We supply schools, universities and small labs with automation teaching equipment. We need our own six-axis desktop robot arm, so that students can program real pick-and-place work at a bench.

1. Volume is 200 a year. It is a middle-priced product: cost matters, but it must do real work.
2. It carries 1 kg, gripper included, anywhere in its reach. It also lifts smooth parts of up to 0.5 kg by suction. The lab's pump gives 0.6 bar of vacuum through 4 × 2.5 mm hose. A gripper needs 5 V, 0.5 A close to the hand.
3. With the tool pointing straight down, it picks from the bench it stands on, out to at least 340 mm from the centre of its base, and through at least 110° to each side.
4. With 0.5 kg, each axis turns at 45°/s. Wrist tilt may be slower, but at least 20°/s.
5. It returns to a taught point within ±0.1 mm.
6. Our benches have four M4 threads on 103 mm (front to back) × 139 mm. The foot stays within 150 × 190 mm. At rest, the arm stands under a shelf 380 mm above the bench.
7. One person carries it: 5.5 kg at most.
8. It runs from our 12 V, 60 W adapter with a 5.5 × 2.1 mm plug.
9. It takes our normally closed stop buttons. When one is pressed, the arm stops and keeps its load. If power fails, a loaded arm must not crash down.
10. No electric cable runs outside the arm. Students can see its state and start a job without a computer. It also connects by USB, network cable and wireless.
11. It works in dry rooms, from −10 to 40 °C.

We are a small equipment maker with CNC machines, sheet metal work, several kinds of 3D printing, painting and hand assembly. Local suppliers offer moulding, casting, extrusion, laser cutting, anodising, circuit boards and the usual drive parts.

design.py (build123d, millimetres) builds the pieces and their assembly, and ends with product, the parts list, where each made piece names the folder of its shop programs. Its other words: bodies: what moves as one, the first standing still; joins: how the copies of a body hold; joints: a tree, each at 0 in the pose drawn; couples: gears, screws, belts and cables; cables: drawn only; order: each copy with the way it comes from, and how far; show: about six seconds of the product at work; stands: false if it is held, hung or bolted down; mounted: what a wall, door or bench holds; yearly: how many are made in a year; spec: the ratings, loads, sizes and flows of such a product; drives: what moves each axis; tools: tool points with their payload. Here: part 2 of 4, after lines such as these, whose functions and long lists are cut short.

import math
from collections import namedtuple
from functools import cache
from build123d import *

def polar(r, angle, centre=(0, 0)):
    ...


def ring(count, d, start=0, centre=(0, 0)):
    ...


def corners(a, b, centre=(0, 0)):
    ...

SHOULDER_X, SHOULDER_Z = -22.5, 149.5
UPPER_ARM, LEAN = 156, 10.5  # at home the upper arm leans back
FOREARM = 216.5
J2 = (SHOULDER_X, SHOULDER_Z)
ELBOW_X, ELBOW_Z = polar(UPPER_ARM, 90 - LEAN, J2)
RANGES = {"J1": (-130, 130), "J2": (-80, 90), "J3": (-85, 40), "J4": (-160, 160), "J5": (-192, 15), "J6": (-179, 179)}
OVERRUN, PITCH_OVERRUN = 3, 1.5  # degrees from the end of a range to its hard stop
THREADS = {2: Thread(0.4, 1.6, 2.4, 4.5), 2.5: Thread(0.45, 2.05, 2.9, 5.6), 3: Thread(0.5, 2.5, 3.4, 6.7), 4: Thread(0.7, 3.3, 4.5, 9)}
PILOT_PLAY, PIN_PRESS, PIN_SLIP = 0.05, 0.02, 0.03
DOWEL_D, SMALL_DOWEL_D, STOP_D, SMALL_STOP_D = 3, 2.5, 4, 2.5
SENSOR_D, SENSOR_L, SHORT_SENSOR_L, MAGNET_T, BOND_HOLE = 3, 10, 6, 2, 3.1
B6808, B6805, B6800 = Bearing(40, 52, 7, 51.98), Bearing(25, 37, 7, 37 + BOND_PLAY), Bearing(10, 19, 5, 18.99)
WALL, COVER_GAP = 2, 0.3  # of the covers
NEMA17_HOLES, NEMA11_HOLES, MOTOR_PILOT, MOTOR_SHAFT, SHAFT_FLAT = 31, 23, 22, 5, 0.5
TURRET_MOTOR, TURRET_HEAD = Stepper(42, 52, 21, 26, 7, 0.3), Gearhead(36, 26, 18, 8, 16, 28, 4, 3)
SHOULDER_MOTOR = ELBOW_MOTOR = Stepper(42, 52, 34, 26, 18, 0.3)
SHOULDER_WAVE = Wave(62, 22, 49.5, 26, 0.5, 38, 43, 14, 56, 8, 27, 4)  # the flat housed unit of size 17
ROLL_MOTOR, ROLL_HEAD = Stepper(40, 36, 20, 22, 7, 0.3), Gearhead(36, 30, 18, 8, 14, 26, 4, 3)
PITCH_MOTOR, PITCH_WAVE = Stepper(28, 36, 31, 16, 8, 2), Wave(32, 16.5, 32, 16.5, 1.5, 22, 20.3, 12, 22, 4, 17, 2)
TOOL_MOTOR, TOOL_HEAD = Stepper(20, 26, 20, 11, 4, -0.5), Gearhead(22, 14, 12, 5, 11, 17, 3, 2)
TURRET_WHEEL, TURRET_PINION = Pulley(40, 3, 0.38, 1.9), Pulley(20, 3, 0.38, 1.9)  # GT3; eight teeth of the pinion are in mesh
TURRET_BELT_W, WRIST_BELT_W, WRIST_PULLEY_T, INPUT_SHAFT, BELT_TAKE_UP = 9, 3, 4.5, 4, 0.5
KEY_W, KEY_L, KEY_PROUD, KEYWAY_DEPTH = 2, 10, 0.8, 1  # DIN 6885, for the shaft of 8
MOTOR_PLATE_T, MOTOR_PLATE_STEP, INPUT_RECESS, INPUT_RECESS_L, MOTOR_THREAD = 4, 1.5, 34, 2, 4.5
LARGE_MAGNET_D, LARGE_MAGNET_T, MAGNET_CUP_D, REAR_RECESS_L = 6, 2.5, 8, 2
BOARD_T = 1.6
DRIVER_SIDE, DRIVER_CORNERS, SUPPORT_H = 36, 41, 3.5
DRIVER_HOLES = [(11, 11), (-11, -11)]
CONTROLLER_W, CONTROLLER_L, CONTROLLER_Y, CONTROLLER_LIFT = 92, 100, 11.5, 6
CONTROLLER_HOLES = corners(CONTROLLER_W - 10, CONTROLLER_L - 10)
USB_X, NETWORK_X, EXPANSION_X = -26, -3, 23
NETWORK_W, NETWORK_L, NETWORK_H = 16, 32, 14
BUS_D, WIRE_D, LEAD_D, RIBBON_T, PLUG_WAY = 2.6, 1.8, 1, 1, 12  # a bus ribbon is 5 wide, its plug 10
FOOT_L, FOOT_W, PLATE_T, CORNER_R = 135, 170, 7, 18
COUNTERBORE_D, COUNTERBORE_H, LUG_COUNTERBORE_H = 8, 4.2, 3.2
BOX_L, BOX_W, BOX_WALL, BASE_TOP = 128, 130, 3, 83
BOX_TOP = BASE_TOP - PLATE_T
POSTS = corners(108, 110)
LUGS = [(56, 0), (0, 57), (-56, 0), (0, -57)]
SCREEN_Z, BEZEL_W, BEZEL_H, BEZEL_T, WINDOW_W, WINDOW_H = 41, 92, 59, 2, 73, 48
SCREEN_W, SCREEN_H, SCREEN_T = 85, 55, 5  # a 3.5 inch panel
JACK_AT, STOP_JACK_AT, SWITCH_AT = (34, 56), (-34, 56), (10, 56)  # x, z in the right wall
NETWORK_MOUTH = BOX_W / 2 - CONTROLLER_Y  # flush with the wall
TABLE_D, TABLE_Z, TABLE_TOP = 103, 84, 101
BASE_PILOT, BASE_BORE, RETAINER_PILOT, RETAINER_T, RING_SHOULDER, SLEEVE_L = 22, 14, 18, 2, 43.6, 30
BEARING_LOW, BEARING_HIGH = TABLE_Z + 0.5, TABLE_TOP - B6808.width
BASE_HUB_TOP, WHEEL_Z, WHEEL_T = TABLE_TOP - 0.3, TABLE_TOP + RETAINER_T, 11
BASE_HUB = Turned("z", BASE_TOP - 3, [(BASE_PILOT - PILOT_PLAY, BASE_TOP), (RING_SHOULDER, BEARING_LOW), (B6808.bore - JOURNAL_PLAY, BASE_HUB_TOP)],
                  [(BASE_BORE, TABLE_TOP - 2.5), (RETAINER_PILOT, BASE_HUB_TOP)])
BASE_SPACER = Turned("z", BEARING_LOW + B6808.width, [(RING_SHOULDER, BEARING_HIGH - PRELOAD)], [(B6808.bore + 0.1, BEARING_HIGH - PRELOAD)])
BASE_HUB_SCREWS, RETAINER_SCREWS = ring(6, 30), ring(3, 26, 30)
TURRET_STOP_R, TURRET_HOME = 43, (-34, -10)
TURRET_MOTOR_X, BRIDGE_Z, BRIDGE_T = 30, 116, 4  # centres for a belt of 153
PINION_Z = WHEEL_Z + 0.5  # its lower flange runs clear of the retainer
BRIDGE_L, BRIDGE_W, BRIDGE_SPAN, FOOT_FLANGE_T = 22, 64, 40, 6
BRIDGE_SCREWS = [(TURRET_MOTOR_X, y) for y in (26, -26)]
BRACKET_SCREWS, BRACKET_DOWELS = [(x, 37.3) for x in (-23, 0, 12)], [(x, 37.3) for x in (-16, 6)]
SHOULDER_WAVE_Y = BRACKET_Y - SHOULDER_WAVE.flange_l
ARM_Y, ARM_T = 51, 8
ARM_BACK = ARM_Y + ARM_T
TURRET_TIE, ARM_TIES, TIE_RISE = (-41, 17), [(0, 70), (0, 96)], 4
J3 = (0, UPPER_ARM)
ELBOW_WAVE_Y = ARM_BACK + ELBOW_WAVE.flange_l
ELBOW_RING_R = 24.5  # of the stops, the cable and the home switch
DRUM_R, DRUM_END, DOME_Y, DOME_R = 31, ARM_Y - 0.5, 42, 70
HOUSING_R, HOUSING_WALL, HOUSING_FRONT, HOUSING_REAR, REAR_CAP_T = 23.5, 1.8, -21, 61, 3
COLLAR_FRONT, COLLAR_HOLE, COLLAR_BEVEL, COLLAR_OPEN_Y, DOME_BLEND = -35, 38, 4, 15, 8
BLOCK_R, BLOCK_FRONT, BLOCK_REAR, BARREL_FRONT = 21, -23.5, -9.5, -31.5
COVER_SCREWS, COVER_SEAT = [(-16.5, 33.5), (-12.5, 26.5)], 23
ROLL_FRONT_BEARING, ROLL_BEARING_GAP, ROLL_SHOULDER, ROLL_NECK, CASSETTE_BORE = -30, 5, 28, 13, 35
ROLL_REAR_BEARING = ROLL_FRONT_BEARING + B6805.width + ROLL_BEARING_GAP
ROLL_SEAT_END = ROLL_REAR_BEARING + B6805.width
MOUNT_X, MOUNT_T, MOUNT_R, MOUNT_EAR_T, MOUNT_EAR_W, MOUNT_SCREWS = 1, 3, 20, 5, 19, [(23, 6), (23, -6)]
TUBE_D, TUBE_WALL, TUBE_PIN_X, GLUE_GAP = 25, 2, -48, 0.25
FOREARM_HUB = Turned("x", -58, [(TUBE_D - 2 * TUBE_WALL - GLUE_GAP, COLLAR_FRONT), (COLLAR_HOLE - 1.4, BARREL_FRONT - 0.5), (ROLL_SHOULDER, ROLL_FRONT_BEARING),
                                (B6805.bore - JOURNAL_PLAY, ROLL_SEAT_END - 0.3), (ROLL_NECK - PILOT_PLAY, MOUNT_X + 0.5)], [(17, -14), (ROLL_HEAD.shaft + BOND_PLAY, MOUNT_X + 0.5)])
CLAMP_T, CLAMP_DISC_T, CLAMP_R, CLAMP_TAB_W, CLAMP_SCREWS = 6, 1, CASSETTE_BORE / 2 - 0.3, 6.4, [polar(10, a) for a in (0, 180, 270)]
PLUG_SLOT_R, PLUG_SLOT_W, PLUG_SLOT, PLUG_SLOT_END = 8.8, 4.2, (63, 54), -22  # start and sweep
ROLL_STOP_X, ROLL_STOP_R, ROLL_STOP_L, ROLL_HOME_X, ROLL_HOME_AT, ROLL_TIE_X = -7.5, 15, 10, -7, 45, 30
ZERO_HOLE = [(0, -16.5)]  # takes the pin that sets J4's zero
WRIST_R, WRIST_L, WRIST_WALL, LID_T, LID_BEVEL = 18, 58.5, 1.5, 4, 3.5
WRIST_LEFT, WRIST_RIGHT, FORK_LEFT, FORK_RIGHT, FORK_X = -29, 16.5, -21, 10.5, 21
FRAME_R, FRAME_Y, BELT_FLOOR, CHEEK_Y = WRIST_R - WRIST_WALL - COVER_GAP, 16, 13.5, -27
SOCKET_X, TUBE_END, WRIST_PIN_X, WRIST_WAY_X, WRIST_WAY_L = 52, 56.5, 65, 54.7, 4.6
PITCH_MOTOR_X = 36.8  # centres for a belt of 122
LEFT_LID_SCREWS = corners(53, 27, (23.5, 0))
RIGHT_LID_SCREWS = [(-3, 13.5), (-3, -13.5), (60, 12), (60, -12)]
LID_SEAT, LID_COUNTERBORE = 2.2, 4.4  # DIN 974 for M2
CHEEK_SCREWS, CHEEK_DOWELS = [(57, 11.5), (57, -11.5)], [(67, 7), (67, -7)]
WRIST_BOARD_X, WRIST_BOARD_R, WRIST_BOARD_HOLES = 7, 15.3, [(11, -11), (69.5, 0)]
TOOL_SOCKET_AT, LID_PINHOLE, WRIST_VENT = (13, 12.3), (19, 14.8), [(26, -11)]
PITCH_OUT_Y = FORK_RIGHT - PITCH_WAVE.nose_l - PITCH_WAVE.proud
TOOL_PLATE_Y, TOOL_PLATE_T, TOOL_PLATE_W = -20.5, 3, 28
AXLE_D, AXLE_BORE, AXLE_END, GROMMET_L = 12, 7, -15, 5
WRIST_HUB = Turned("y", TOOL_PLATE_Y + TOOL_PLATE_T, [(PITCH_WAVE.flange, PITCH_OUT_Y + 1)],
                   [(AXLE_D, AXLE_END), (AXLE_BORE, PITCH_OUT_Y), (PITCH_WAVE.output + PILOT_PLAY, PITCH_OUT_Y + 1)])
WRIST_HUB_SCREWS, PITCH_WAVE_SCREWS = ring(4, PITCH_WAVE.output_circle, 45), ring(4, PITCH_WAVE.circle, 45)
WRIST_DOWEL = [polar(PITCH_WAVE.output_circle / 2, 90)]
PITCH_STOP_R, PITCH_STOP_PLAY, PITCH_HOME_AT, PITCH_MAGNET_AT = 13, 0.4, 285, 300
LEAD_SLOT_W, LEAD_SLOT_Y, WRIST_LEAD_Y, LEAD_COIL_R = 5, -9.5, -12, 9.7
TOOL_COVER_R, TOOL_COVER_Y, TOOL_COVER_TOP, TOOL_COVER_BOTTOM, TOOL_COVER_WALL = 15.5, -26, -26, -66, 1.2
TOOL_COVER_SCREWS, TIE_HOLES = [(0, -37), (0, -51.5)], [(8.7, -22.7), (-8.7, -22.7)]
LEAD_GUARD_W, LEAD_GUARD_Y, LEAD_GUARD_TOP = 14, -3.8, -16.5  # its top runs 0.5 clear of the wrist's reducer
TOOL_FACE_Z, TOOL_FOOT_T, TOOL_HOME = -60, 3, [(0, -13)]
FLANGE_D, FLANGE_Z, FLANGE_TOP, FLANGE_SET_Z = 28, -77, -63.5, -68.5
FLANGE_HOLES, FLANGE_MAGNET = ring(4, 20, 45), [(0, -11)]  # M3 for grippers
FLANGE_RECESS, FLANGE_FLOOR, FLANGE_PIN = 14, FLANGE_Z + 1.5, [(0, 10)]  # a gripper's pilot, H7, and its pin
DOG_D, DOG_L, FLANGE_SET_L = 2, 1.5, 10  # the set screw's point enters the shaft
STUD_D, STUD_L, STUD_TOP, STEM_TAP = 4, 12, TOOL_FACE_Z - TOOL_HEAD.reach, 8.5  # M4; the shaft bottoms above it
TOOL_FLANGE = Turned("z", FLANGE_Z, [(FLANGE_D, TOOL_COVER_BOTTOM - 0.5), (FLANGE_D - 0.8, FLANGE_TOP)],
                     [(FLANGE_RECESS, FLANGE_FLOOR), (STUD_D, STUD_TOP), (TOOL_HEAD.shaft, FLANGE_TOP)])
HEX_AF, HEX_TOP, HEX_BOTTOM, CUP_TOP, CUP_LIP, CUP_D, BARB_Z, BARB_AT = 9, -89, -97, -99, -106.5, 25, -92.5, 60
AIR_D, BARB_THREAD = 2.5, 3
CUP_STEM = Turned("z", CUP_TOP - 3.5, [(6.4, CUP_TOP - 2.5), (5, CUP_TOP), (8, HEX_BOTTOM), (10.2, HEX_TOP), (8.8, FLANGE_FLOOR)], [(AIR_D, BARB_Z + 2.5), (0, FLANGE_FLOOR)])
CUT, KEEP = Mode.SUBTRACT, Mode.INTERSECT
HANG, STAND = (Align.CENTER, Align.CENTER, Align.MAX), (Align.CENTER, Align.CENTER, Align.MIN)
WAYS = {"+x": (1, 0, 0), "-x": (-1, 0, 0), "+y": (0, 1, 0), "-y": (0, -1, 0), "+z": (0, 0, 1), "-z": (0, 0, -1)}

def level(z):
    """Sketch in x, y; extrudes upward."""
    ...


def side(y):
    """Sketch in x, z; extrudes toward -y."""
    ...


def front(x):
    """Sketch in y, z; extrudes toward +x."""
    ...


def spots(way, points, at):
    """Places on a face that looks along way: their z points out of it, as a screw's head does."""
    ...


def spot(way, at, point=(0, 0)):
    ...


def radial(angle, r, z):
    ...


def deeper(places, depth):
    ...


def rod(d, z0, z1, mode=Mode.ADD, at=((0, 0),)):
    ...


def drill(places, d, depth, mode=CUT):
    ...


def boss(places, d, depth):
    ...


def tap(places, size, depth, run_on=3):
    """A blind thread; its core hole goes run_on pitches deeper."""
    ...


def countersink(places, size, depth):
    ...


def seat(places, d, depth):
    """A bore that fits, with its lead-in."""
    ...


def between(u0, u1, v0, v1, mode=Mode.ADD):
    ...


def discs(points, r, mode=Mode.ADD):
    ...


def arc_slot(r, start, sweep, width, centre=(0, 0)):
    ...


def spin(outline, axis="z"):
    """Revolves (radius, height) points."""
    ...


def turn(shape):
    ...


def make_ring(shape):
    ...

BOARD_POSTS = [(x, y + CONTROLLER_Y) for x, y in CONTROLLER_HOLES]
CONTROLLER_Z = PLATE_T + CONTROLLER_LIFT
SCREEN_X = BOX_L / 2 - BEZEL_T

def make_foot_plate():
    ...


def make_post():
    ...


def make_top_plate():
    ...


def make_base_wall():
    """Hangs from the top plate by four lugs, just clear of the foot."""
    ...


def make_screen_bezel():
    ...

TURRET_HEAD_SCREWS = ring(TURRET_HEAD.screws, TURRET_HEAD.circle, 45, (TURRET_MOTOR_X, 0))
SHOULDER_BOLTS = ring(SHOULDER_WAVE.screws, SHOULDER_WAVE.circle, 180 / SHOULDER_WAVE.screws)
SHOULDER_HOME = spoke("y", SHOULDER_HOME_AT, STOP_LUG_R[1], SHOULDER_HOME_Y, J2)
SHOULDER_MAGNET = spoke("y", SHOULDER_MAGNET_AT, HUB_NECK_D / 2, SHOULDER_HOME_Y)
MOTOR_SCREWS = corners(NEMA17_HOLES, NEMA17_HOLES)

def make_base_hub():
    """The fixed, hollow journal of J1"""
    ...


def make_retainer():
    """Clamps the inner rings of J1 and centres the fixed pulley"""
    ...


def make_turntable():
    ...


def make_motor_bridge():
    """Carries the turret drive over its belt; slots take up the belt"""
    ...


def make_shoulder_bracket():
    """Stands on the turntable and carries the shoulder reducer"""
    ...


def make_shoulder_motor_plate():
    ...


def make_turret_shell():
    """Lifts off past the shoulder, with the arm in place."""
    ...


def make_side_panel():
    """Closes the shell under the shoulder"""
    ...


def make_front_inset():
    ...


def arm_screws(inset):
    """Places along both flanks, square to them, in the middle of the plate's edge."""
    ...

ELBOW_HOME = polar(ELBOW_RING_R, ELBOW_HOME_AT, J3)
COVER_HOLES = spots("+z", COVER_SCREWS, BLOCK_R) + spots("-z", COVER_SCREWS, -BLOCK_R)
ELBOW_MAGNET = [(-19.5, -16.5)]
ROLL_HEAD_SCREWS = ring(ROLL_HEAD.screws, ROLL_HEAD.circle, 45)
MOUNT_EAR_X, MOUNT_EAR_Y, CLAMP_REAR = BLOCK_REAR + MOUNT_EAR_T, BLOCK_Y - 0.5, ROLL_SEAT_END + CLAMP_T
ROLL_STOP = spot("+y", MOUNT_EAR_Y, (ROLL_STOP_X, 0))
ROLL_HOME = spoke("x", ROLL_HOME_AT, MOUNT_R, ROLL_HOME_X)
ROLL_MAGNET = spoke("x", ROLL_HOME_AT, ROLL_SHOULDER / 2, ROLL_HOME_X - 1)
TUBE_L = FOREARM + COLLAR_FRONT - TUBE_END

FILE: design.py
def make_roll_mount():
    """A cup that centres the roll drive in the bearings' bore, and holds the coil of the wrist's ribbon"""
    rear = MOUNT_X + MOUNT_T
    with BuildPart() as mount:
        boss([spot("+x", rear)], 2 * MOUNT_R, rear - BLOCK_REAR)
        with BuildSketch(front(BLOCK_REAR)) as ear:
            Circle(MOUNT_R)
            between(0, MOUNT_EAR_Y, -MOUNT_EAR_W / 2, MOUNT_EAR_W / 2)
            fillet([v for v in ear.vertices() if 0 < v.X < MOUNT_R and abs(v.Y) > 1], 4.2)
        extrude(amount=MOUNT_EAR_T)
        boss([spot("+x", BLOCK_REAR)], B6805.seat - PILOT_PLAY, BLOCK_REAR - ROLL_SEAT_END - PILOT_PLAY)
        drill([spot("-x", ROLL_SEAT_END)], CASSETTE_BORE, MOUNT_X - ROLL_SEAT_END)
        with BuildSketch(front(rear)):  # the ribbon's way out
            with Locations((-MOUNT_R, 0)):
                RectangleRounded(8, PLUG_WAY, 2.2)
        extrude(amount=MOUNT_EAR_X - rear, mode=CUT)
        seat([spot("+x", rear)], ROLL_HEAD.pilot + PILOT_PLAY, MOUNT_T)
        countersink(spots("-x", ROLL_HEAD_SCREWS, MOUNT_X), 3, MOUNT_T)
        drill(spots("-x", MOUNT_SCREWS, BLOCK_REAR), THREADS[3].clear, MOUNT_EAR_T)
        drill([ROLL_STOP], SMALL_STOP_D - PIN_PRESS, ROLL_STOP_L)
        drill(deeper([ROLL_HOME], -1), BOND_HOLE, SHORT_SENSOR_L)
    return mount.part


HUB_PIN_HOLE = spot("+y", TUBE_D / 2, (TUBE_PIN_X, 0))


def make_forearm_hub():
    """Spigot for the tube, flange, journal, and a neck that is keyed to the gearhead's shaft."""
    journal_end, neck_end = (end for _, end in FOREARM_HUB.outside[3:])
    with BuildPart() as hub:
        turn(FOREARM_HUB)
        with BuildSketch(front(journal_end)):  # passes the ribbon with its plug
            arc_slot(PLUG_SLOT_R, *PLUG_SLOT, PLUG_SLOT_W)
        extrude(amount=PLUG_SLOT_END - journal_end, mode=CUT)
        with BuildSketch(front(neck_end)):
            between(0, ROLL_HEAD.shaft / 2 + KEYWAY_DEPTH, -KEY_W / 2, KEY_W / 2)
        extrude(amount=FOREARM_HUB.inside[0][1] - neck_end, mode=CUT)
        tap(spots("+x", CLAMP_SCREWS, journal_end), 2, 4.8)
        drill([HUB_PIN_HOLE], DOWEL_D - PIN_PRESS, TUBE_D / 2)
        drill(spots("-x", ZERO_HOLE, COLLAR_FRONT), 2.5, 3)
    return hub.part


def make_clamp_plate():
    """Clamps the inner rings of J4 and the ribbon's inner end. Its disc closes the ribbon's cup, and its tab meets the stop pin"""
    with BuildPart() as plate:
        boss([spot("+x", CLAMP_REAR)], ROLL_SHOULDER, CLAMP_T)
        with BuildSketch(front(CLAMP_REAR)) as tab:
            between(-CLAMP_R - 1, 0, -CLAMP_TAB_W / 2, CLAMP_TAB_W / 2)
            Circle(CLAMP_R, mode=KEEP)
            Circle(ROLL_SHOULDER / 2)
            fillet([v for v in tab.vertices() if -ROLL_STOP_R < v.X < 0], 1.6)
        extrude(amount=BLOCK_REAR - CLAMP_REAR)
        with BuildSketch(front(CLAMP_REAR)):
            Circle(CLAMP_R)
            with Locations((CLAMP_R + 1, 0)):  # lets the pin by as the cup goes on
                RectangleRounded(2 * (CLAMP_R + 1.5 - ROLL_STOP_R), SMALL_STOP_D + 2, 1.6, mode=CUT)
        extrude(amount=-CLAMP_DISC_T)
        with BuildSketch(front(CLAMP_REAR)):
            Circle(ROLL_NECK / 2)
            RectangleRounded(9, ROLL_NECK / 2 + RIBBON_T + 0.1, 2.2, align=(Align.CENTER, Align.MIN))
        extrude(amount=-CLAMP_T, mode=CUT)
        countersink(spots("+x", CLAMP_SCREWS, CLAMP_REAR), 2, CLAMP_T)
        drill([ROLL_MAGNET], BOND_HOLE, MAGNET_T)
    return plate.part


TUBE_PIN_HOLES = [HUB_PIN_HOLE, spot("+y", TUBE_D / 2, (WRIST_PIN_X - FOREARM, 0))]


def make_forearm_tube():
    with BuildPart() as tube:
        with BuildSketch(front(COLLAR_FRONT)):
            Circle(TUBE_D / 2)
            Circle(TUBE_D / 2 - TUBE_WALL, mode=CUT)
        extrude(amount=-TUBE_L)
        drill(TUBE_PIN_HOLES, BOND_HOLE, TUBE_D / 2)
    return tube.part


def drum(inset):
    """The drum round the elbow, which domes in toward the roll housing."""
    r, crown, low = DRUM_R - inset, DOME_R - inset, 5
    with BuildSketch() as section:
        with BuildLine():
            dome = RadiusArc((r - crown + math.sqrt(crown ** 2 - (DOME_Y - low) ** 2), low), (r, DOME_Y), -crown)
            Polyline(dome @ 1, (r, DRUM_END), (0, DRUM_END), (0, low), dome @ 0)
        make_face()
    return section.sketch.rotate(Axis.Y, 180)


def make_elbow_cover():
    """Drum and roll housing in one; it slides on from the rear."""
    window, bore = BLOCK_R + 0.3, 2 * (HOUSING_R - HOUSING_WALL)
    with BuildPart() as cover:
        boss([spot("+x", HOUSING_REAR)], 2 * HOUSING_R, 2 * HOUSING_REAR)
        revolve(drum(0), Axis.Y)
        fillet(cover.edges().filter_by(GeomType.BSPLINE), DOME_BLEND)
        with BuildSketch(front(HOUSING_FRONT)):  # brows over the bracket
            between(0.5, DOME_Y - 2, 0.1 - HOUSING_R, HOUSING_R - 0.1)
        extrude(amount=BLOCK_REAR + 3 - HOUSING_FRONT)
        revolve(drum(HOUSING_WALL), Axis.Y, mode=CUT)
        drill([spot("+x", HOUSING_REAR)], bore, HOUSING_REAR - COLLAR_FRONT)
        boss(deeper(COVER_HOLES, BLOCK_R - COVER_SEAT - 1), 6.4, COVER_SEAT + 1 - BLOCK_R)
        with BuildSketch(front(BLOCK_REAR + 1)):
            between(0, ARM_Y, -BLOCK_R, BLOCK_R)
            between(0, COVER_SCREWS[1][1] - 4, -window, window)
            between(COVER_SCREWS[0][1] + 4, ARM_Y, -window, window)
            between(ARM_Y - 4.5, ARM_Y, -ELBOW_RING_R - 2.5, 0)  # passes the lower stop pin
        extrude(amount=-25, mode=CUT)
        with BuildSketch(front(HOUSING_FRONT)):
            between(-DRUM_R, ARM_Y, -DRUM_R, DRUM_R)
        extrude(amount=-HOUSING_REAR, mode=CUT)
        drill(deeper(COVER_HOLES, -8), THREADS[2].clear, 8)
        drill(deeper(COVER_HOLES, -8), 4.2, 8 + BLOCK_R - COVER_SEAT)
        drill([spot("+x", HOUSING_REAR)], bore + HOUSING_WALL, 2.2)  # rebate for the cap
    return cover.part


def make_rear_cap():
    bore, end = HOUSING_R - HOUSING_WALL, HOUSING_REAR + REAR_CAP_T
    lip = bore + HOUSING_WALL / 2 - 0.15
    with BuildPart() as cap:
        spin([(0, end - 1.3), (bore - 1.8, end - 1.3), (bore - 0.1, HOUSING_REAR), (bore - 0.1, HOUSING_REAR - 2), (lip, HOUSING_REAR - 2),
              (lip, HOUSING_REAR), (HOUSING_R, HOUSING_REAR), (HOUSING_R, HOUSING_REAR + 0.3), (HOUSING_R - REAR_CAP_T, end), (0, end)], "x")
    return cap.part


def make_front_collar():
    """Caps the barrel; open where the bracket leaves it."""
    rear = HOUSING_FRONT - 0.3
    with BuildPart() as collar:
        spin([(COLLAR_HOLE / 2, COLLAR_FRONT), (HOUSING_R - COLLAR_BEVEL, COLLAR_FRONT), (HOUSING_R, COLLAR_FRONT + COLLAR_BEVEL), (HOUSING_R, rear),
              (BLOCK_R + 0.05, rear), (BLOCK_R + 0.05, BARREL_FRONT), (COLLAR_HOLE / 2, BARREL_FRONT)], "x")
        with BuildSketch(front(BLOCK_FRONT - 0.2)):
            between(-0.5, HOUSING_R, -BLOCK_R - 0.2, BLOCK_R + 0.2)
            between(7, HOUSING_R, -HOUSING_R, HOUSING_R)
        extrude(amount=5, mode=CUT)
        split(bisect_by=side(COLLAR_OPEN_Y), keep=Keep.TOP)
    return collar.part


# ================================================================ wrist
PITCH_MOTOR_SCREWS = corners(NEMA11_HOLES, NEMA11_HOLES, (PITCH_MOTOR_X, 0))
PITCH_STOP, PITCH_HOME, PITCH_MAGNET = ([polar(PITCH_STOP_R, a)] for a in (0, PITCH_HOME_AT, PITCH_MAGNET_AT))
TOOL_HEAD_SCREWS = ring(TOOL_HEAD.screws, TOOL_HEAD.circle, 90)


def stadium(r, mode=Mode.ADD):
    with Locations((WRIST_L / 2, 0)):
        SlotCenterToCenter(WRIST_L, 2 * r, mode=mode)


def make_wrist_frame():
    """The right cheek with the belt's pocket, and the socket for the tube"""
    with BuildPart() as frame:
        with BuildSketch(side(FRAME_Y)):
            stadium(FRAME_R)
        extrude(amount=FRAME_Y - FORK_LEFT)
        with BuildSketch(side(FORK_RIGHT)):
            between(-WRIST_R, SOCKET_X, -WRIST_R, WRIST_R)
        extrude(amount=FORK_RIGHT - FORK_LEFT, mode=CUT)
        with BuildSketch(side(FRAME_Y)) as pocket:
            between(0.2, SOCKET_X + 1, 2 - FRAME_R, FRAME_R - 2)
            fillet(pocket.vertices(), 2.2)
            Circle(11.2)
            discs(PITCH_WAVE_SCREWS, 3.2)
        extrude(amount=FRAME_Y - BELT_FLOOR, mode=CUT)
        with BuildSketch(side(BELT_FLOOR)):
            with Locations((PITCH_MOTOR_X, 0)):
                SlotCenterToCenter(BELT_TAKE_UP, MOTOR_PILOT + 0.2)
            with Locations(*PITCH_MOTOR_SCREWS):
                SlotCenterToCenter(BELT_TAKE_UP, THREADS[2.5].clear)
        extrude(amount=BELT_FLOOR - FORK_RIGHT, mode=CUT)
        seat([spot("-y", FORK_RIGHT)], PITCH_WAVE.pilot + PILOT_PLAY, BELT_FLOOR - FORK_RIGHT)
        countersink(spots("+y", PITCH_WAVE_SCREWS, BELT_FLOOR), 2, BELT_FLOOR - FORK_RIGHT)
        drill([spot("+x", WRIST_L + FRAME_R)], TUBE_D + GLUE_GAP, WRIST_L + FRAME_R - TUBE_END)
        drill([spot("+x", TUBE_END)], TUBE_D - 5, TUBE_END - SOCKET_X)
        with BuildSketch(side(FORK_LEFT)):  # the ribbon leaves the tube's open end by this notch
            with Locations((SOCKET_X, 0)):
                RectangleRounded(2 * (TUBE_END - SOCKET_X) - 0.6, PLUG_WAY, 2.2)
        extrude(amount=FORK_LEFT + TUBE_D / 4, mode=CUT)
        drill([spot("+y", FRAME_Y, (WRIST_PIN_X, 0))], DOWEL_D - PIN_PRESS, FRAME_Y)
        drill(spots("+y", RIGHT_LID_SCREWS[:2], FRAME_Y), 2, FRAME_Y - FORK_RIGHT)  # M2
        tap(spots("+y", RIGHT_LID_SCREWS[2:], FRAME_Y), 2, 4.5)
        tap(spots("-y", CHEEK_SCREWS, FORK_LEFT), 3, 7)
        drill(spots("-y", CHEEK_DOWELS, FORK_LEFT), DOWEL_D - PIN_PRESS, 6)
    return frame.part


def make_wrist_cheek():
    """The left cheek: it steadies the axle and carries the wrist board"""
    t = FORK_LEFT - CHEEK_Y
    with BuildPart() as cheek:
        with BuildSketch(side(FORK_LEFT)):
            stadium(FRAME_R)
        extrude(amount=t)
        with BuildSketch(side(CHEEK_Y)) as relief:  # keeps the board's underside clear
            stadium(FRAME_R + 3)
            between(-2 * WRIST_R, WRIST_BOARD_X + 3.5, -2 * WRIST_R, 2 * WRIST_R, CUT)
            discs(WRIST_BOARD_HOLES, 2.8, CUT)
            discs(LEFT_LID_SCREWS, 3, CUT)
            fillet([v for v in relief.vertices() if abs(v.X - WRIST_BOARD_X - 3.5) < 0.01 and abs(v.Y) < FRAME_R], 2.2)
        extrude(amount=-1, mode=CUT)
        seat([spot("+y", FORK_LEFT)], B6800.seat, B6800.width)
        drill([spot("+y", FORK_LEFT)], B6800.outside - 3, t)
        with BuildSketch(side(FORK_LEFT)):  # windows for the encoder's magnet, and for the plugs of bus and motor
            discs([(PITCH_MOTOR_X, 0)], MAGNET_CUP_D / 2 + 1)
            with Locations((WRIST_WAY_X, 0)):
                RectangleRounded(WRIST_WAY_L + 1, PLUG_WAY, 2.2)
        extrude(amount=t, mode=CUT)
        countersink(spots("-y", CHEEK_SCREWS, CHEEK_Y + 1), 3, t)
        drill(spots("+y", CHEEK_DOWELS, FORK_LEFT), DOWEL_D + PIN_SLIP, t)
        drill(spots("+y", LEFT_LID_SCREWS + WRIST_BOARD_HOLES, FORK_LEFT), 2, t)  # M2
        drill(spots("+y", PITCH_STOP, FORK_LEFT), SMALL_STOP_D - PIN_PRESS, t)
        drill(spots("+y", PITCH_HOME, FORK_LEFT), BOND_HOLE, t)
    return cheek.part


def make_wrist_body():
    with BuildPart() as body:
        with BuildSketch(side(WRIST_RIGHT)):
            stadium(WRIST_R)
            stadium(WRIST_R - WRIST_WALL, CUT)
        extrude(amount=WRIST_RIGHT - WRIST_LEFT)
        with BuildSketch(side(FORK_RIGHT)):
            between(-2 * WRIST_R, FORK_X, -2 * WRIST_R, 2 * WRIST_R)
        extrude(amount=FORK_RIGHT - FORK_LEFT, mode=CUT)
        with BuildSketch(side(FORK_RIGHT)):  # the wall between the cheeks
            between(FORK_X, FORK_X + 1.3, -WRIST_R, WRIST_R)
        extrude(amount=FORK_RIGHT - FORK_LEFT - 0.2)
        drill([spot("+x", WRIST_L + WRIST_R)], TUBE_D + 0.7, WRIST_R)
        drill(spots("+z", WRIST_VENT, WRIST_R), 2, WRIST_WALL)
    return body.part


def lid(rim, way, screws, rest):
    """A bevelled lid on the body's rim; its bosses reach in to the metal at rest."""
    out = WAYS[way][1]
    crown = rim + out * LID_T
    with BuildPart() as shell:
        with BuildSketch(side(rim)):
            stadium(WRIST_R)
        extrude(amount=-out * LID_T)
        chamfer(shell.edges().group_by(Axis.Y)[-1 if out > 0 else 0], LID_BEVEL)
        with BuildPart(mode=CUT) as room:
            with BuildSketch(side(rim)):
                stadium(WRIST_R - WRIST_WALL)
            extrude(amount=-out * (LID_T - 1.3))
            chamfer(room.edges().group_by(Axis.Y)[-1 if out > 0 else 0], LID_T - 1.6)
            drill(spots(way, screws, crown), LID_COUNTERBORE + 2, LID_T)  # leaves a wall round each head
        with BuildSketch(side(rest)):
            discs(screws, 3)
            stadium(FRAME_R, KEEP)
        extrude(amount=rest - rim)
        drill(spots(way, screws, crown), THREADS[2].clear, abs(crown - rest))
        drill(spots(way, screws, crown), LID_COUNTERBORE, LID_SEAT)
    return shell.part


def make_left_lid():
    with BuildPart() as left:
        add(lid(WRIST_LEFT, "-y", LEFT_LID_SCREWS, CHEEK_Y))
        with BuildSketch(side(WRIST_LEFT)):  # for a mini-USB B socket
            with Locations(TOOL_SOCKET_AT):
                Rectangle(8.6, 4.8)
            discs([LID_PINHOLE], 0.6)
        extrude(amount=LID_T, mode=CUT)
        with BuildSketch(side(CHEEK_Y - BOARD_T - COVER_GAP)):  # fences the coil of the leads of J6
            arc_slot(LEAD_COIL_R + 0.6, 45, 235, 1.2)
        extrude(amount=LID_T - 1)
    return left.part


def make_right_lid():
    """Over the belt"""
    return lid(WRIST_RIGHT, "+y", RIGHT_LID_SCREWS, FRAME_Y)


def make_wrist_hub():
    """The turning half of the drum; the leads of J6 are laid in its open slot from below."""
    inner = TOOL_PLATE_Y + TOOL_PLATE_T
    with BuildPart() as hub:
        turn(WRIST_HUB)
        drill(spots("-y", WRIST_HUB_SCREWS, inner), THREADS[2].clear, PITCH_OUT_Y - inner)
        drill(spots("-y", WRIST_DOWEL, inner), SMALL_DOWEL_D - PIN_PRESS, PITCH_OUT_Y - inner)
        with BuildSketch(side(inner)):
            between(-LEAD_SLOT_W / 2, LEAD_SLOT_W / 2, -PITCH_WAVE.flange, 0)
        extrude(amount=inner - LEAD_SLOT_Y, mode=CUT)
    return hub.part


def make_tool_bracket():
    """Hangs from the wrist hub; the tool drive stands on its foot."""
    half, inner, sole = TOOL_PLATE_W / 2, TOOL_PLATE_Y + TOOL_PLATE_T, TOOL_FACE_Z - TOOL_FOOT_T
    with BuildPart() as bracket:
        with BuildSketch(side(inner)) as plan:
            Circle(PITCH_WAVE.flange / 2)
            between(-half, half, sole, 0)
            fillet([v for v in plan.vertices() if -half < v.Y < -1], 6.5)
        extrude(amount=TOOL_PLATE_T)
        with BuildSketch(level(sole)):
            Circle(half)
            between(-half, half, inner, 0)
        extrude(amount=TOOL_FOOT_T)
        with BuildSketch(side(TOOL_PLATE_Y)):  # the stop pin's groove
            low, high = RANGES["J5"]
            beyond = PITCH_OVERRUN - math.degrees(PITCH_STOP_PLAY / PITCH_STOP_R)
            arc_slot(PITCH_STOP_R, -high - beyond, high - low + 2 * beyond, SMALL_STOP_D + 2 * PITCH_STOP_PLAY)
        extrude(amount=-2, mode=CUT)
        seat([spot("-y", TOOL_PLATE_Y)], AXLE_D, TOOL_PLATE_T)
        countersink(spots("-y", WRIST_HUB_SCREWS, TOOL_PLATE_Y), 2, TOOL_PLATE_T)
        drill(spots("-y", WRIST_DOWEL, TOOL_PLATE_Y), SMALL_DOWEL_D + PIN_SLIP, TOOL_PLATE_T)
        drill(spots("-y", PITCH_MAGNET, TOOL_PLATE_Y), BOND_HOLE, MAGNET_T)
        drill(spots("-y", TIE_HOLES, TOOL_PLATE_Y), 1.6, TOOL_PLATE_T)
        drill(spots("-y", TOOL_COVER_SCREWS, TOOL_PLATE_Y), 2, TOOL_PLATE_T)  # M2
        drill([spot("-z", sole)], TOOL_HEAD.pilot + PILOT_PLAY, TOOL_FOOT_T)
        countersink(spots("-z", TOOL_HEAD_SCREWS, sole), 2, TOOL_FOOT_T)
        drill(spots("-z", TOOL_HOME, sole), BOND_HOLE, TOOL_FOOT_T)
    return bracket.part


TOOL_COVER_SEAT = TOOL_PLATE_Y - 3


def make_tool_cover():
    r = TOOL_COVER_R - TOOL_COVER_WALL
    with BuildPart() as cover:
        with BuildSketch(level(TOOL_COVER_BOTTOM)) as plan:
            Circle(TOOL_COVER_R)
            between(-TOOL_COVER_R, TOOL_COVER_R, TOOL_COVER_Y, 0)
            fillet(plan.vertices().group_by(Axis.Y)[0], 4)
        extrude(amount=TOOL_COVER_TOP - TOOL_COVER_BOTTOM)
        fillet(cover.edges().group_by(Axis.Z)[0] + cover.edges().group_by(Axis.Z)[-1], 0.8)
        for floor, y in ((TOOL_COVER_BOTTOM, -r - 0.5), (TOOL_COVER_BOTTOM + 2, TOOL_PLATE_Y)):
            with BuildSketch(level(floor)):
                Circle(r)
                between(-r, r, y, 0)
            extrude(amount=TOOL_COVER_TOP - floor, mode=CUT)
        drill(spots("-y", TOOL_COVER_SCREWS, TOOL_COVER_Y), THREADS[2].clear, TOOL_PLATE_Y - TOOL_COVER_Y)
        drill(spots("-y", TOOL_COVER_SCREWS, TOOL_COVER_Y), 4.4, TOOL_COVER_SEAT - TOOL_COVER_Y)
    return cover.part


def make_lead_guard():
    """Hides the leads of J6 between their drive and the drum; they leave by the slot in its roof"""
    half, inner, floor = LEAD_GUARD_W / 2, TOOL_PLATE_Y + TOOL_PLATE_T, TOOL_COVER_TOP + COVER_GAP
    with BuildPart() as guard:
        with BuildSketch(level(floor)):
            between(-half, half, inner, LEAD_GUARD_Y)
        extrude(amount=LEAD_GUARD_TOP - floor)
        with BuildSketch(level(floor)):
            between(TOOL_COVER_WALL - half, half - TOOL_COVER_WALL, inner, LEAD_GUARD_Y - TOOL_COVER_WALL)
        extrude(amount=LEAD_GUARD_TOP - TOOL_COVER_WALL - floor, mode=CUT)
        with BuildSketch(level(floor)):
            between(-LEAD_SLOT_W / 2, LEAD_SLOT_W / 2, inner, LEAD_SLOT_Y)
        extrude(amount=LEAD_GUARD_TOP - floor, mode=CUT)
    return guard.part


FLANGE_WINDOW_Y = -FLANGE_D / 2 + 3
FLANGE_SET_SCREW = spot("-y", FLANGE_WINDOW_Y, (0, FLANGE_SET_Z))
BARB_HOLE = radial(BARB_AT, HEX_AF / 2, BARB_Z)

def make_tool_flange():
    with BuildPart() as flange:
        turn(TOOL_FLANGE)
        tap(spots("-z", FLANGE_HOLES, FLANGE_Z), 3, 6)
        drill(spots("-z", FLANGE_PIN, FLANGE_Z), DOWEL_D + PIN_SLIP, 5)
        drill(spots("+z", FLANGE_MAGNET, FLANGE_TOP), BOND_HOLE, MAGNET_T)
        with BuildSketch(side(FLANGE_WINDOW_Y)):
            with Locations((0, FLANGE_SET_Z)):
                RectangleRounded(6, 3.8, 1.3)  # round corners
        extrude(amount=4, mode=CUT)
        drill([FLANGE_SET_SCREW], 3, -FLANGE_WINDOW_Y)  # M3
    return flange.part


def make_cup_stem():
    with BuildPart() as stem:
        turn(CUP_STEM)
        with BuildSketch(level(HEX_BOTTOM)):
            Circle(HEX_AF)
            RegularPolygon(HEX_AF / 2, 6, major_radius=False, rotation=BARB_AT + 30, mode=CUT)
        extrude(amount=HEX_TOP - HEX_BOTTOM, mode=CUT)
        drill([BARB_HOLE], 3, HEX_AF / 2)  # M3
        tap([spot("+z", FLANGE_FLOOR)], STUD_D, STEM_TAP)
    return stem.part


# ================================================================ circuit boards
def make_controller_board():
    with BuildPart() as board:
        with BuildSketch():
            RectangleRounded(CONTROLLER_W, CONTROLLER_L, 3)
            discs(CONTROLLER_HOLES, 1.6, CUT)
        extrude(amount=BOARD_T)
    return board.part


def make_driver_board():
    with BuildPart() as board:
        with BuildSketch():
            Rectangle(DRIVER_SIDE, DRIVER_SIDE)
            Circle(DRIVER_CORNERS / 2, mode=KEEP)
            discs(DRIVER_HOLES, 1.1, CUT)
        extrude(amount=BOARD_T)
    return board.part


def make_wrist_board():
    with BuildPart() as board:
        with BuildSketch() as plan:
            stadium(WRIST_BOARD_R)
            between(-WRIST_R, WRIST_BOARD_X, -WRIST_R, WRIST_R, CUT)
            discs(LEFT_LID_SCREWS, 3.4, CUT)
            fillet([v for v in plan.vertices() if v.X < WRIST_L - 1 and abs(v.Y) > WRIST_BOARD_R - 0.1], 0.8)
            discs(WRIST_BOARD_HOLES, 1.1, CUT)
            with Locations((WRIST_WAY_X, 0)):
                RectangleRounded(WRIST_WAY_L, PLUG_WAY - 0.5, 1, mode=CUT)
        extrude(amount=BOARD_T)
    return board.part


# ================================================================ standard parts
CAP_HEADS = {2: (3.8, 1.5), 3: (5.5, 2.5), 4: (7, 3)}  # diameter, key
ORIGIN = [Location()]


def hex_socket(top, key, depth):
    with BuildSketch(level(top)) as socket:
        RegularPolygon(key / 2, 6, major_radius=False)
    extrude(socket.sketch, amount=-depth, mode=CUT)


@cache
def make_cap_screw(size, length):
    head, key = CAP_HEADS[size]
    with BuildPart() as screw:
        rod(head, 0, size)
        chamfer(screw.edges().group_by(Axis.Z)[-1], size / 10)
        rod(size, -length, 0)
        hex_socket(size, key, 0.55 * size)
    return screw.part


@cache
def make_sunk_screw(size, length):
    r, head = size / 2, THREADS[size].head / 2
    with BuildPart() as screw:
        spin([(0, -length), (r, -length), (r, r - head), (head, 0), (0, 0)])
        hex_socket(0, 0.65 * size, 0.44 * size)
    return screw.part


def make_button_screw():
    with BuildPart() as screw:
        spin([(0, -6), (1.25, -6), (1.25, 0), (2.35, 0), (2.15, 0.55), (0.95, 1.4), (0, 1.4)])
        hex_socket(1.4, 1.5, 1)
    return screw.part


def make_set_screw(size, length):
    with BuildPart() as screw:
        rod(size, -length, 0)
        hex_socket(0, size / 2, 0.4 * size)
    return screw.part


def make_dog_screw():
    with BuildPart() as screw:
        add(make_set_screw(3, FLANGE_SET_L - DOG_L))
        rod(DOG_D, -FLANGE_SET_L, DOG_L - FLANGE_SET_L)
    return screw.part


@cache
def make_round(d, length, bore=0):
    """A pin, magnet, sleeve or cylindrical switch that stands on z = 0."""
    with BuildPart() as piece:
        rod(d, 0, length)
        if bore:
            rod(bore, 0, length, CUT)
        else:
            chamfer(piece.edges().filter_by(GeomType.CIRCLE), 0.2)
    return piece.part


def make_insert():
    with BuildPart() as insert:
        rod(4, -4, 0)
        rod(3, -4, 0, CUT)
    return insert.part


def make_inner_ring(bearing, d):
    return make_round(d, bearing.width, bearing.bore)


def make_outer_ring(bearing, d):
    return make_round(bearing.outside, bearing.width, d + 0.5)


def make_jack():
    with BuildPart() as jack:
        for d, low, high in ((10, 0, 2), (8, -8, 0), (6.5, -13, -8)):
            rod(d, low, high)
        rod(5.6, -7, 2, CUT)
        rod(2, -7, 1)
    return jack.part


def make_stop_jack():
    """An M8 connector; the supply's barrel plug doesn't enter it, nor its own plug the inlet."""
    with BuildPart() as jack:
        with BuildSketch():
            RegularPolygon(5.5, 6, major_radius=False)
        extrude(amount=2)
        rod(8, -8, 10)
        rod(6.5, -13, -8)
        rod(5.2, 3, 10, CUT)
        rod(1, 3, 9, at=ring(3, 3.4, 90))
    return jack.part


def make_jack_nut():
    with BuildPart() as nut:
        with BuildSketch():
            RegularPolygon(6.5, 6, major_radius=False)
            Circle(4, mode=CUT)
        extrude(amount=4)
    return nut.part


def make_rocker_switch():
    with BuildPart() as switch:
        Box(21, 15, 2, align=STAND)
        with BuildSketch(side(5)):
            Polygon((-8.3, 2), (8.3, 2), (8.3, 5.1), (0, 3.7), (-8.3, 3.1), align=None)
        extrude(amount=10)
        Box(19, 12.7, 11, align=HANG)
        with Locations((3.5, 0), (-3.5, 0)):
            Box(0.8, 4.8, 17.1, align=HANG)
    return switch.part


# ================================================================ bought units
# Each unit is its fixed and its moving parts, without windings, gear teeth or balls; a belt is its back


def back(motor, gearhead=None):
    """The rear face of a motor, looking away from its shaft."""
    return Pos(0, 0, -motor.length - (gearhead.length if gearhead else 0)) * Rot(180, 0, 0)


def support_holes(motor, gearhead=None):
    return [back(motor, gearhead) * Pos(*p) for p in DRIVER_HOLES]


def gearhead_holes(head):
    return spots("+z", ring(head.screws, head.circle, 90 - 180 / head.screws), 0)


def flat(d, z0, z1):
    """Cuts a shaft's flat, toward -x."""
    with Locations((SHAFT_FLAT - d / 2, 0, z0)):
        Box(1, d, z1 - z0, align=(Align.MAX, Align.CENTER, Align.MIN), mode=CUT)


def d_bore(d, z0, z1):
    with BuildSketch(level(z0)) as section:
        Circle(d / 2)
        between(-d, SHAFT_FLAT - d / 2, -d, d, CUT)
    extrude(section.sketch, amount=z1 - z0, mode=CUT)


def stack(motor, face):
    """A stepper's laminations and end shields, hollow for the rotor."""
    with BuildSketch(level(face)) as section:
        Rectangle(motor.side, motor.side)
        Circle(motor.corners / 2, mode=KEEP)
    extrude(section.sketch, amount=-motor.length)
    rod(motor.rotor + 0.4, face - motor.length + 3, face - 3, CUT)
    if motor is not TOOL_MOTOR:
        rod(MAGNET_CUP_D + 1, face - motor.length, face - motor.length + REAR_RECESS_L, CUT)


def make_stator(motor):
    with BuildPart() as stator:
        stack(motor, 0)
        rod(MOTOR_PILOT, 0, 2)
        rod(MOTOR_SHAFT + 0.06, -motor.length, 2, CUT)
        if motor is PITCH_MOTOR:
            drill(spots("+z", corners(NEMA11_HOLES, NEMA11_HOLES), 0), 2.5, MOTOR_THREAD)
        else:
            drill(spots("+z", MOTOR_SCREWS, 0), 3, MOTOR_THREAD)
            drill(support_holes(motor), 2, 4)
    return stator.part


def make_rotor(motor, head=None):
    face = -head.length if head else 0
    with BuildPart() as rotor:
        rod(motor.rotor, face - motor.length + 3.1, face - 3.1)
        rod(MOTOR_SHAFT, face - motor.length - motor.rear, face + motor.reach)
        flat(MOTOR_SHAFT, face + 2.5, face + motor.reach)
    return rotor.part


def make_gearmotor_case(motor, head):
    with BuildPart() as case:
        stack(motor, -head.length)
        rod(head.d, -head.length, 0)
        rod(head.pilot, 0, 2)
        rod(head.d - 6, 2 - head.length, -2 * head.size - 1, CUT)
        rod(head.shaft + 0.06, -head.length / 2, 2, CUT)
        rod(MOTOR_SHAFT + 0.06, -head.length - motor.length, 2 - head.length, CUT)
        drill(gearhead_holes(head), head.size, 2 * head.size + 0.5)
        if motor is not TOOL_MOTOR:
            drill(support_holes(motor, head), 2, 4)
    return case.part


def make_gearmotor_output(motor, head):
    """The planet carrier and its shaft."""
    with BuildPart() as output:
        rod(head.d - 7, 2.5 - head.length, -2 * head.size - 1.1)
        rod(head.shaft, -head.length / 2, head.reach)
        if head is ROLL_HEAD:
            with Locations((0, 0, head.reach - 0.5)):
                Box(head.shaft / 2 + KEY_PROUD, KEY_W, KEY_L, align=(Align.MIN, Align.CENTER, Align.MAX))
        else:
            flat(head.shaft, 3, head.reach)
        if head is TOOL_HEAD:
            drill([spot("-x", -head.shaft / 2, (0, TOOL_FACE_Z - FLANGE_SET_Z))], DOG_D + PILOT_PLAY, head.shaft)
        rod(MOTOR_SHAFT + 0.4, -head.length, motor.reach + 0.5 - head.length, CUT)
    return output.part


def wave_levels(wave):
    """Where a strain wave reducer's room begins, where its output begins, and the output's face."""
    face = wave.nose_l + wave.proud
    return 1.6 * wave.size + 0.6, face - 2.75 * wave.size, face


def wave_holes(wave):
    return spots("+z", ring(4, wave.output_circle, 45) if wave is PITCH_WAVE else ring(6, wave.output_circle), wave_levels(wave)[2])


def wave_flange_holes(wave):
    return spots("-z", ring(wave.screws, wave.circle, 180 / wave.screws), 0)


def make_wave_housing(wave):
    """Circular spline, input shield and the outer race of the output bearing."""
    floor, shelf, _ = wave_levels(wave)
    with BuildPart() as housing:
        rod(wave.flange, 0, wave.flange_l)
        rod(wave.nose, 0, wave.nose_l)
        rod(wave.cup + 0.4, floor, shelf + 1.1, CUT)
        rod(wave.output + 0.06, shelf, wave.nose_l, CUT)
        if wave is PITCH_WAVE:
            rod(wave.pilot, -2, 0)
            rod(INPUT_SHAFT + 0.06, -2, floor, CUT)
            drill(wave_flange_holes(wave), 2, floor)
        else:
            rod(INPUT_RECESS, 0, INPUT_RECESS_L, CUT)
            rod(MOTOR_SHAFT + 1, 0, floor, CUT)
            drill(wave_flange_holes(wave), THREADS[3].clear, wave.flange_l)
    return housing.part


def make_flexspline(wave, dowel, dowel_d=DOWEL_D):
    """The flexible cup and the output flange."""
    floor, shelf, face = wave_levels(wave)
    with BuildPart() as cup:
        rod(wave.cup, floor + 0.5, shelf + 1)
        rod(wave.cup - 1.2, floor, shelf, CUT)
        rod(wave.output, shelf, face)
        drill(wave_holes(wave), wave.size, face - shelf)
        drill([spot("+z", face)], wave.pilot, 2.5)
        drill([spot("+z", face, dowel)], dowel_d + PIN_SLIP, 5)
    return cup.part


def make_wave_generator(wave):
    floor, shelf, _ = wave_levels(wave)
    with BuildPart() as generator:
        rod(wave.cup - 1.4, floor + 0.5, (floor + shelf) / 2 + 1)
        if wave is PITCH_WAVE:
            rod(INPUT_SHAFT, -PITCH_MOTOR.reach, floor + 1)
            flat(INPUT_SHAFT, -PITCH_MOTOR.reach, -3)
        else:
            d_bore(MOTOR_SHAFT + PIN_SLIP, floor, shelf)
    return generator.part


def tip_radius(pulley):
    return pulley.teeth * pulley.pitch / math.tau - pulley.under


def teeth(pulley, z0, z1):
    with BuildSketch(level(z0)) as section:
        Circle(tip_radius(pulley))
        discs(ring(pulley.teeth, 2 * tip_radius(pulley) - 0.25 * pulley.groove), pulley.groove / 2, CUT)
    extrude(section.sketch, amount=z1 - z0)


def make_fixed_pulley():
    with BuildPart() as pulley:
        teeth(TURRET_WHEEL, 0, WHEEL_T)
        rod(RETAINER_PILOT, 0, WHEEL_T, CUT)
        drill(spots("+z", RETAINER_SCREWS, WHEEL_T), THREADS[3].clear, WHEEL_T)
        drill(spots("+z", RETAINER_SCREWS, WHEEL_T), 6, LUG_COUNTERBORE_H)
    return pulley.part


def make_pulley(pulley, width, bore, flanged=True):
    """With a D-shaped bore. Only the smaller wheel of a belt has flanges."""
    with BuildPart() as wheel:
        teeth(pulley, 0, width)
        for z in (0, width - 0.5) * flanged:
            rod(2 * tip_radius(pulley) + 2, z, z + 0.5)
        d_bore(bore + PIN_SLIP, 0, width)
    return wheel.part


def make_belt(wheel, pinion, centres, width):
    """The belt's back, from the wheel at the origin to the pinion along x."""
    big, small = tip_radius(wheel), tip_radius(pinion)
    angle = math.degrees(math.acos((big - small) / centres))
    with BuildPart() as belt:
        with BuildSketch():
            for grow, mode in ((wheel.pitch / 3, Mode.ADD), (0, CUT)):
                a, b = [[polar(r + grow, turned, (x, 0)) for turned in (angle, far, -angle)] for r, x, far in ((big, 0, 180), (small, centres, 0))]
                with BuildLine():
                    ThreePointArc(*a)
                    Line(a[2], b[2])
                    ThreePointArc(*b)
                    Line(b[0], a[0])
                make_face(mode=mode)
        extrude(amount=width)
    return belt.part


def make_screen():
    with BuildPart() as screen:
        with BuildSketch():
            RectangleRounded(SCREEN_W, SCREEN_H, 0.5)
        extrude(amount=SCREEN_T)
    return screen.part


def make_network_module():
    """Its RJ45 socket has the latch on top."""
    with BuildPart() as module:
        Box(NETWORK_W, NETWORK_L, NETWORK_H, align=(Align.CENTER, Align.MAX, Align.MIN))
        with BuildSketch(side(0)):
            between(-5.9, 5.9, 2.5, 9.5)
            between(-2, 2, 9.5, 12.5)
        extrude(amount=14, mode=CUT)
    return module.part


def make_tool_socket():
    with BuildPart() as socket:
        for inset, floor, mode in ((0, 0, Mode.ADD), (0.4, 0.8, CUT)):
            with BuildSketch(level(floor)):
                between(inset - 3.85, 3.85 - inset, inset - 0.5, 1.95 - inset)
                between(inset - 3.2, 3.2 - inset, inset - 1.95, 0)
            extrude(amount=4.2 - floor, mode=mode)
        with Locations((0, 0.4)):
            Box(5, 1.2, 3.7, align=STAND)
    return socket.part


def make_cable_tie():
    """A tie on its mount, round cables that run along y."""
    with BuildPart() as tie:
        Box(8, 8, 1.5, align=STAND)
        with BuildSketch(side(0)):
            discs([(0, TIE_RISE)], 3.1)
            discs([(0, TIE_RISE)], 2.1, CUT)
        extrude(amount=1.25, both=True)
    return tie.part


def make_ribbon_tie():
    """Round the roll drive and the leads that lie on it."""
    r = ROLL_HEAD.d / 2
    with BuildPart() as tie:
        with BuildSketch():
            Circle(r + RIBBON_T + 1.2)
            Circle(r + RIBBON_T + 0.2, mode=CUT)
            between(-2, 2, 0, r + 3)
            Circle(r, mode=CUT)
        extrude(amount=1.25, both=True)
    return tie.part


def make_barb():
    with BuildPart() as barb:
        spin([(0.75, -BARB_THREAD), (1.5, -BARB_THREAD), (1.5, 0), (2.2, 0), (2.2, 2), (1.4, 2), (1.4, 4.5), (1.9, 4.5), (1.5, 7), (0.75, 7)])
    return barb.part


def make_suction_cup():
    r, high = CUP_D / 2, CUP_TOP - CUP_LIP
    with BuildPart() as cup:
        spin([(r - 0.8, 0), (r, 0), (r, 0.4), (5.5, 4), (5.5, high), (2.25, high), (2.25, 5), (4, 5), (4, 2.8)])
    return cup.part


# ================================================================ places
ARM = Pos(SHOULDER_X, 0, SHOULDER_Z) * Rot(0, LEAN, 0)
ELBOW = Pos(ELBOW_X, 0, ELBOW_Z)
WRIST = ELBOW * Pos(-FOREARM, 0, 0)
TURRET_DRIVE = spot("-z", BRIDGE_Z + BRIDGE_T, (TURRET_MOTOR_X, 0)) * Rot(0, 0, -90)
SHOULDER_REDUCER, ELBOW_REDUCER = spot("+y", SHOULDER_WAVE_Y, J2), ARM * spot("-y", ELBOW_WAVE_Y, J3)
SHOULDER_DRIVE, ELBOW_DRIVE = deeper([SHOULDER_REDUCER, ELBOW_REDUCER], MOTOR_PLATE_T)
ROLL_DRIVE = ELBOW * spot("-x", MOUNT_X + MOUNT_T)
PITCH_DRIVE, PITCH_REDUCER = WRIST * spot("+y", FORK_RIGHT, (PITCH_MOTOR_X, 0)), WRIST * spot("-y", FORK_RIGHT)
TOOL_DRIVE = WRIST * spot("-z", TOOL_FACE_Z)
BACKS = [TURRET_DRIVE * back(TURRET_MOTOR, TURRET_HEAD), SHOULDER_DRIVE * back(SHOULDER_MOTOR), ELBOW_DRIVE * back(ELBOW_MOTOR),
         ROLL_DRIVE * back(ROLL_MOTOR, ROLL_HEAD) * Rot(0, 0, 180), PITCH_DRIVE * back(PITCH_MOTOR)]
SHAFT_ENDS = [place * Pos(0, 0, motor.rear) for place, motor in zip(BACKS, (TURRET_MOTOR, SHOULDER_MOTOR, ELBOW_MOTOR, ROLL_MOTOR, PITCH_MOTOR))]
DRIVERS = [place * Pos(0, 0, SUPPORT_H) for place in BACKS[:4]]
CONTROLLER = Pos(0, CONTROLLER_Y, CONTROLLER_Z)
WRIST_BOARD = WRIST * spot("-y", CHEEK_Y)
JACKS = spots("+y", [JACK_AT, STOP_JACK_AT], BOX_W / 2)
ARM_COVER_SCREWS = [ARM * place for place in deeper(arm_screws(0), 0.05)]
ROLL_BEARINGS = [ELBOW * spot("+x", x) for x in (ROLL_FRONT_BEARING, ROLL_REAR_BEARING)]
WRIST_PULLEY_Z = BELT_FLOOR + 0.5 - FORK_RIGHT
INWARD = Rot(180, 0, 0)
HOME_MAGNETS = [spot("-z", BASE_TOP, TURRET_HOME), ELBOW * spot("-y", DRUM_END, *ELBOW_MAGNET), ELBOW * ROLL_MAGNET * INWARD,
                WRIST * spot("+y", TOOL_PLATE_Y, *PITCH_MAGNET), WRIST * spot("-z", FLANGE_TOP, *FLANGE_MAGNET), ARM * SHOULDER_MAGNET * INWARD]
HOME_SWITCHES = [spot("+z", TABLE_Z, TURRET_HOME), SHOULDER_HOME * INWARD, WRIST * spot("+z", TOOL_FACE_Z - TOOL_FOOT_T, *TOOL_HOME)]
SHORT_SWITCHES = [ARM * spot("+y", ARM_Y, ELBOW_HOME), WRIST * spot("-y", FORK_LEFT, *PITCH_HOME), ELBOW * ROLL_HOME * Pos(0, 0, CASSETTE_BORE / 2 - MOUNT_R)]
HUB_DOWELS = [WRIST * spot("+y", y, *WRIST_DOWEL) for y in (PITCH_OUT_Y - TOOL_PLATE_T, TOOL_PLATE_Y)]
CABLE_TIES = [spot("+z", TABLE_TOP, TURRET_TIE), *(ARM * place for place in spots("+y", ARM_TIES, ARM_BACK))]


def on(link, places):
    return [link * place for place in places]


if __name__ == "__main__":
    assembly = Compound(children=[
        Location() * make_foot_plate(),  # Foot plate-1
        *[Pos(*p) * make_post() for p in POSTS],  # Post
        *[p * make_sunk_screw(4, 12) for p in spots("-z", POSTS, 0)],  # Foot screw
        *[p * make_round(6, CONTROLLER_LIFT, 3.2) for p in spots("+z", BOARD_POSTS, PLATE_T)],  # Board spacer
        CONTROLLER * make_controller_board(),  # Controller board-1
        CONTROLLER * Pos(NETWORK_X, NETWORK_MOUTH, BOARD_T) * make_network_module(),  # Network module-1
        *[p * make_cap_screw(3, 12) for p in spots("+z", BOARD_POSTS, CONTROLLER_Z + BOARD_T)],  # Controller screw
        Location() * make_base_wall(),  # Base wall-1
        *[p * make_insert() for p in spots("+z", LUGS, BOX_TOP)],  # Lug insert
        spot("+x", SCREEN_X - SCREEN_T, (0, SCREEN_Z)) * make_screen(),  # Touch screen-1
        Location() * make_screen_bezel(),  # Screen bezel-1
        JACKS[0] * make_jack(),  # Power jack-1
        JACKS[1] * make_stop_jack(),  # Stop button jack-1
        *[p * make_jack_nut() for p in spots("-y", [JACK_AT, STOP_JACK_AT], BOX_W / 2 - BOX_WALL)],  # Jack nut
        spot("+y", BOX_W / 2, SWITCH_AT) * make_rocker_switch(),  # Power switch-1
        Location() * make_top_plate(),  # Top plate-1
        *[p * make_cap_screw(4, 12) for p in spots("+z", POSTS, BASE_TOP - COUNTERBORE_H)],  # Post screw
        *[p * make_cap_screw(3, 8) for p in spots("+z", LUGS, BASE_TOP - LUG_COUNTERBORE_H)],  # Lug screw
        Pos(TURRET_STOP_R, 0, BOX_TOP) * make_round(STOP_D, 10),  # J1 stop pin-1
        Location() * make_base_hub(),  # Base hub-1
        *[p * make_cap_screw(4, 12) for p in spots("-z", BASE_HUB_SCREWS, BOX_TOP)],  # Base hub screw
        *[Pos(0, 0, z) * make_inner_ring(B6808, 43.8) for z in (BEARING_LOW, BEARING_HIGH)],  # J1 bearing inner ring
        *[Pos(0, 0, z) * make_outer_ring(B6808, 43.8) for z in (BEARING_LOW, BEARING_HIGH)],  # J1 bearing outer ring
        Location() * make_ring(BASE_SPACER),  # Base spacer-1
        Location() * make_retainer(),  # Retainer-1
        Pos(0, 0, WHEEL_Z) * make_fixed_pulley(),  # Fixed pulley-1
        *[p * make_cap_screw(3, 16) for p in spots("+z", RETAINER_SCREWS, WHEEL_Z + WHEEL_T - LUG_COUNTERBORE_H)],  # Retainer screw
        Pos(0, 0, BASE_HUB.start) * make_round(BASE_BORE + 0.1, SLEEVE_L, BASE_BORE - 2),  # Cable sleeve-1

        Location() * make_turntable(),  # Turntable-1
        Location() * make_motor_bridge(),  # Motor bridge-1
        *[p * make_cap_screw(4, 12) for p in spots("+z", BRIDGE_SCREWS, TABLE_TOP + FOOT_FLANGE_T)],  # Bridge screw
        TURRET_DRIVE * make_gearmotor_case(TURRET_MOTOR, TURRET_HEAD),  # J1 gearmotor case-1
        TURRET_DRIVE * make_rotor(TURRET_MOTOR, TURRET_HEAD),  # J1 rotor-1
        TURRET_DRIVE * make_gearmotor_output(TURRET_MOTOR, TURRET_HEAD),  # J1 gearmotor output-1
        *[p * make_sunk_screw(3, 8) for p in spots("-z", TURRET_HEAD_SCREWS, BRIDGE_Z)],  # J1 gearhead screw
        TURRET_DRIVE * Pos(0, 0, BRIDGE_Z + BRIDGE_T - PINION_Z - WHEEL_T) * make_pulley(TURRET_PINION, WHEEL_T, TURRET_HEAD.shaft),  # J1 pulley-1
        Pos(0, 0, PINION_Z + 1) * make_belt(TURRET_WHEEL, TURRET_PINION, TURRET_MOTOR_X, TURRET_BELT_W),  # J1 belt-1
        Location() * make_shoulder_bracket(),  # Shoulder bracket-1
        *[p * make_round(DOWEL_D, 12) for p in spots("+z", BRACKET_DOWELS, TABLE_TOP - 6)],  # Bracket dowel
        *[p * make_cap_screw(4, 12) for p in spots("+z", BRACKET_SCREWS, TABLE_TOP + FOOT_FLANGE_T)],  # Bracket screw
        SHOULDER_REDUCER * make_wave_housing(SHOULDER_WAVE),  # J2 reducer housing-1
        ARM * spot("+y", SHOULDER_WAVE_Y) * make_flexspline(SHOULDER_WAVE, polar(SHOULDER_WAVE.output_circle / 2, -90)),  # J2 flexspline-1
        SHOULDER_REDUCER * make_wave_generator(SHOULDER_WAVE),  # J2 wave generator-1
        SHOULDER_DRIVE * make_shoulder_motor_plate(),  # Shoulder motor plate-1
        *[p * make_cap_screw(3, 30) for p in on(SHOULDER_DRIVE, spots("-z", SHOULDER_BOLTS, MOTOR_PLATE_STEP))],  # J2 reducer screw
        SHOULDER_DRIVE * make_stator(SHOULDER_MOTOR),  # J2 stator-1
        SHOULDER_DRIVE * make_rotor(SHOULDER_MOTOR),  # J2 rotor-1
        *[SHOULDER_REDUCER * Pos(*p) * make_sunk_screw(3, 8) for p in MOTOR_SCREWS],  # J2 motor screw
        Location() * make_turret_shell(),  # Turret shell-1
        Location() * make_side_panel(),  # Side panel-1
        Location() * make_front_inset(),  # Front inset-1
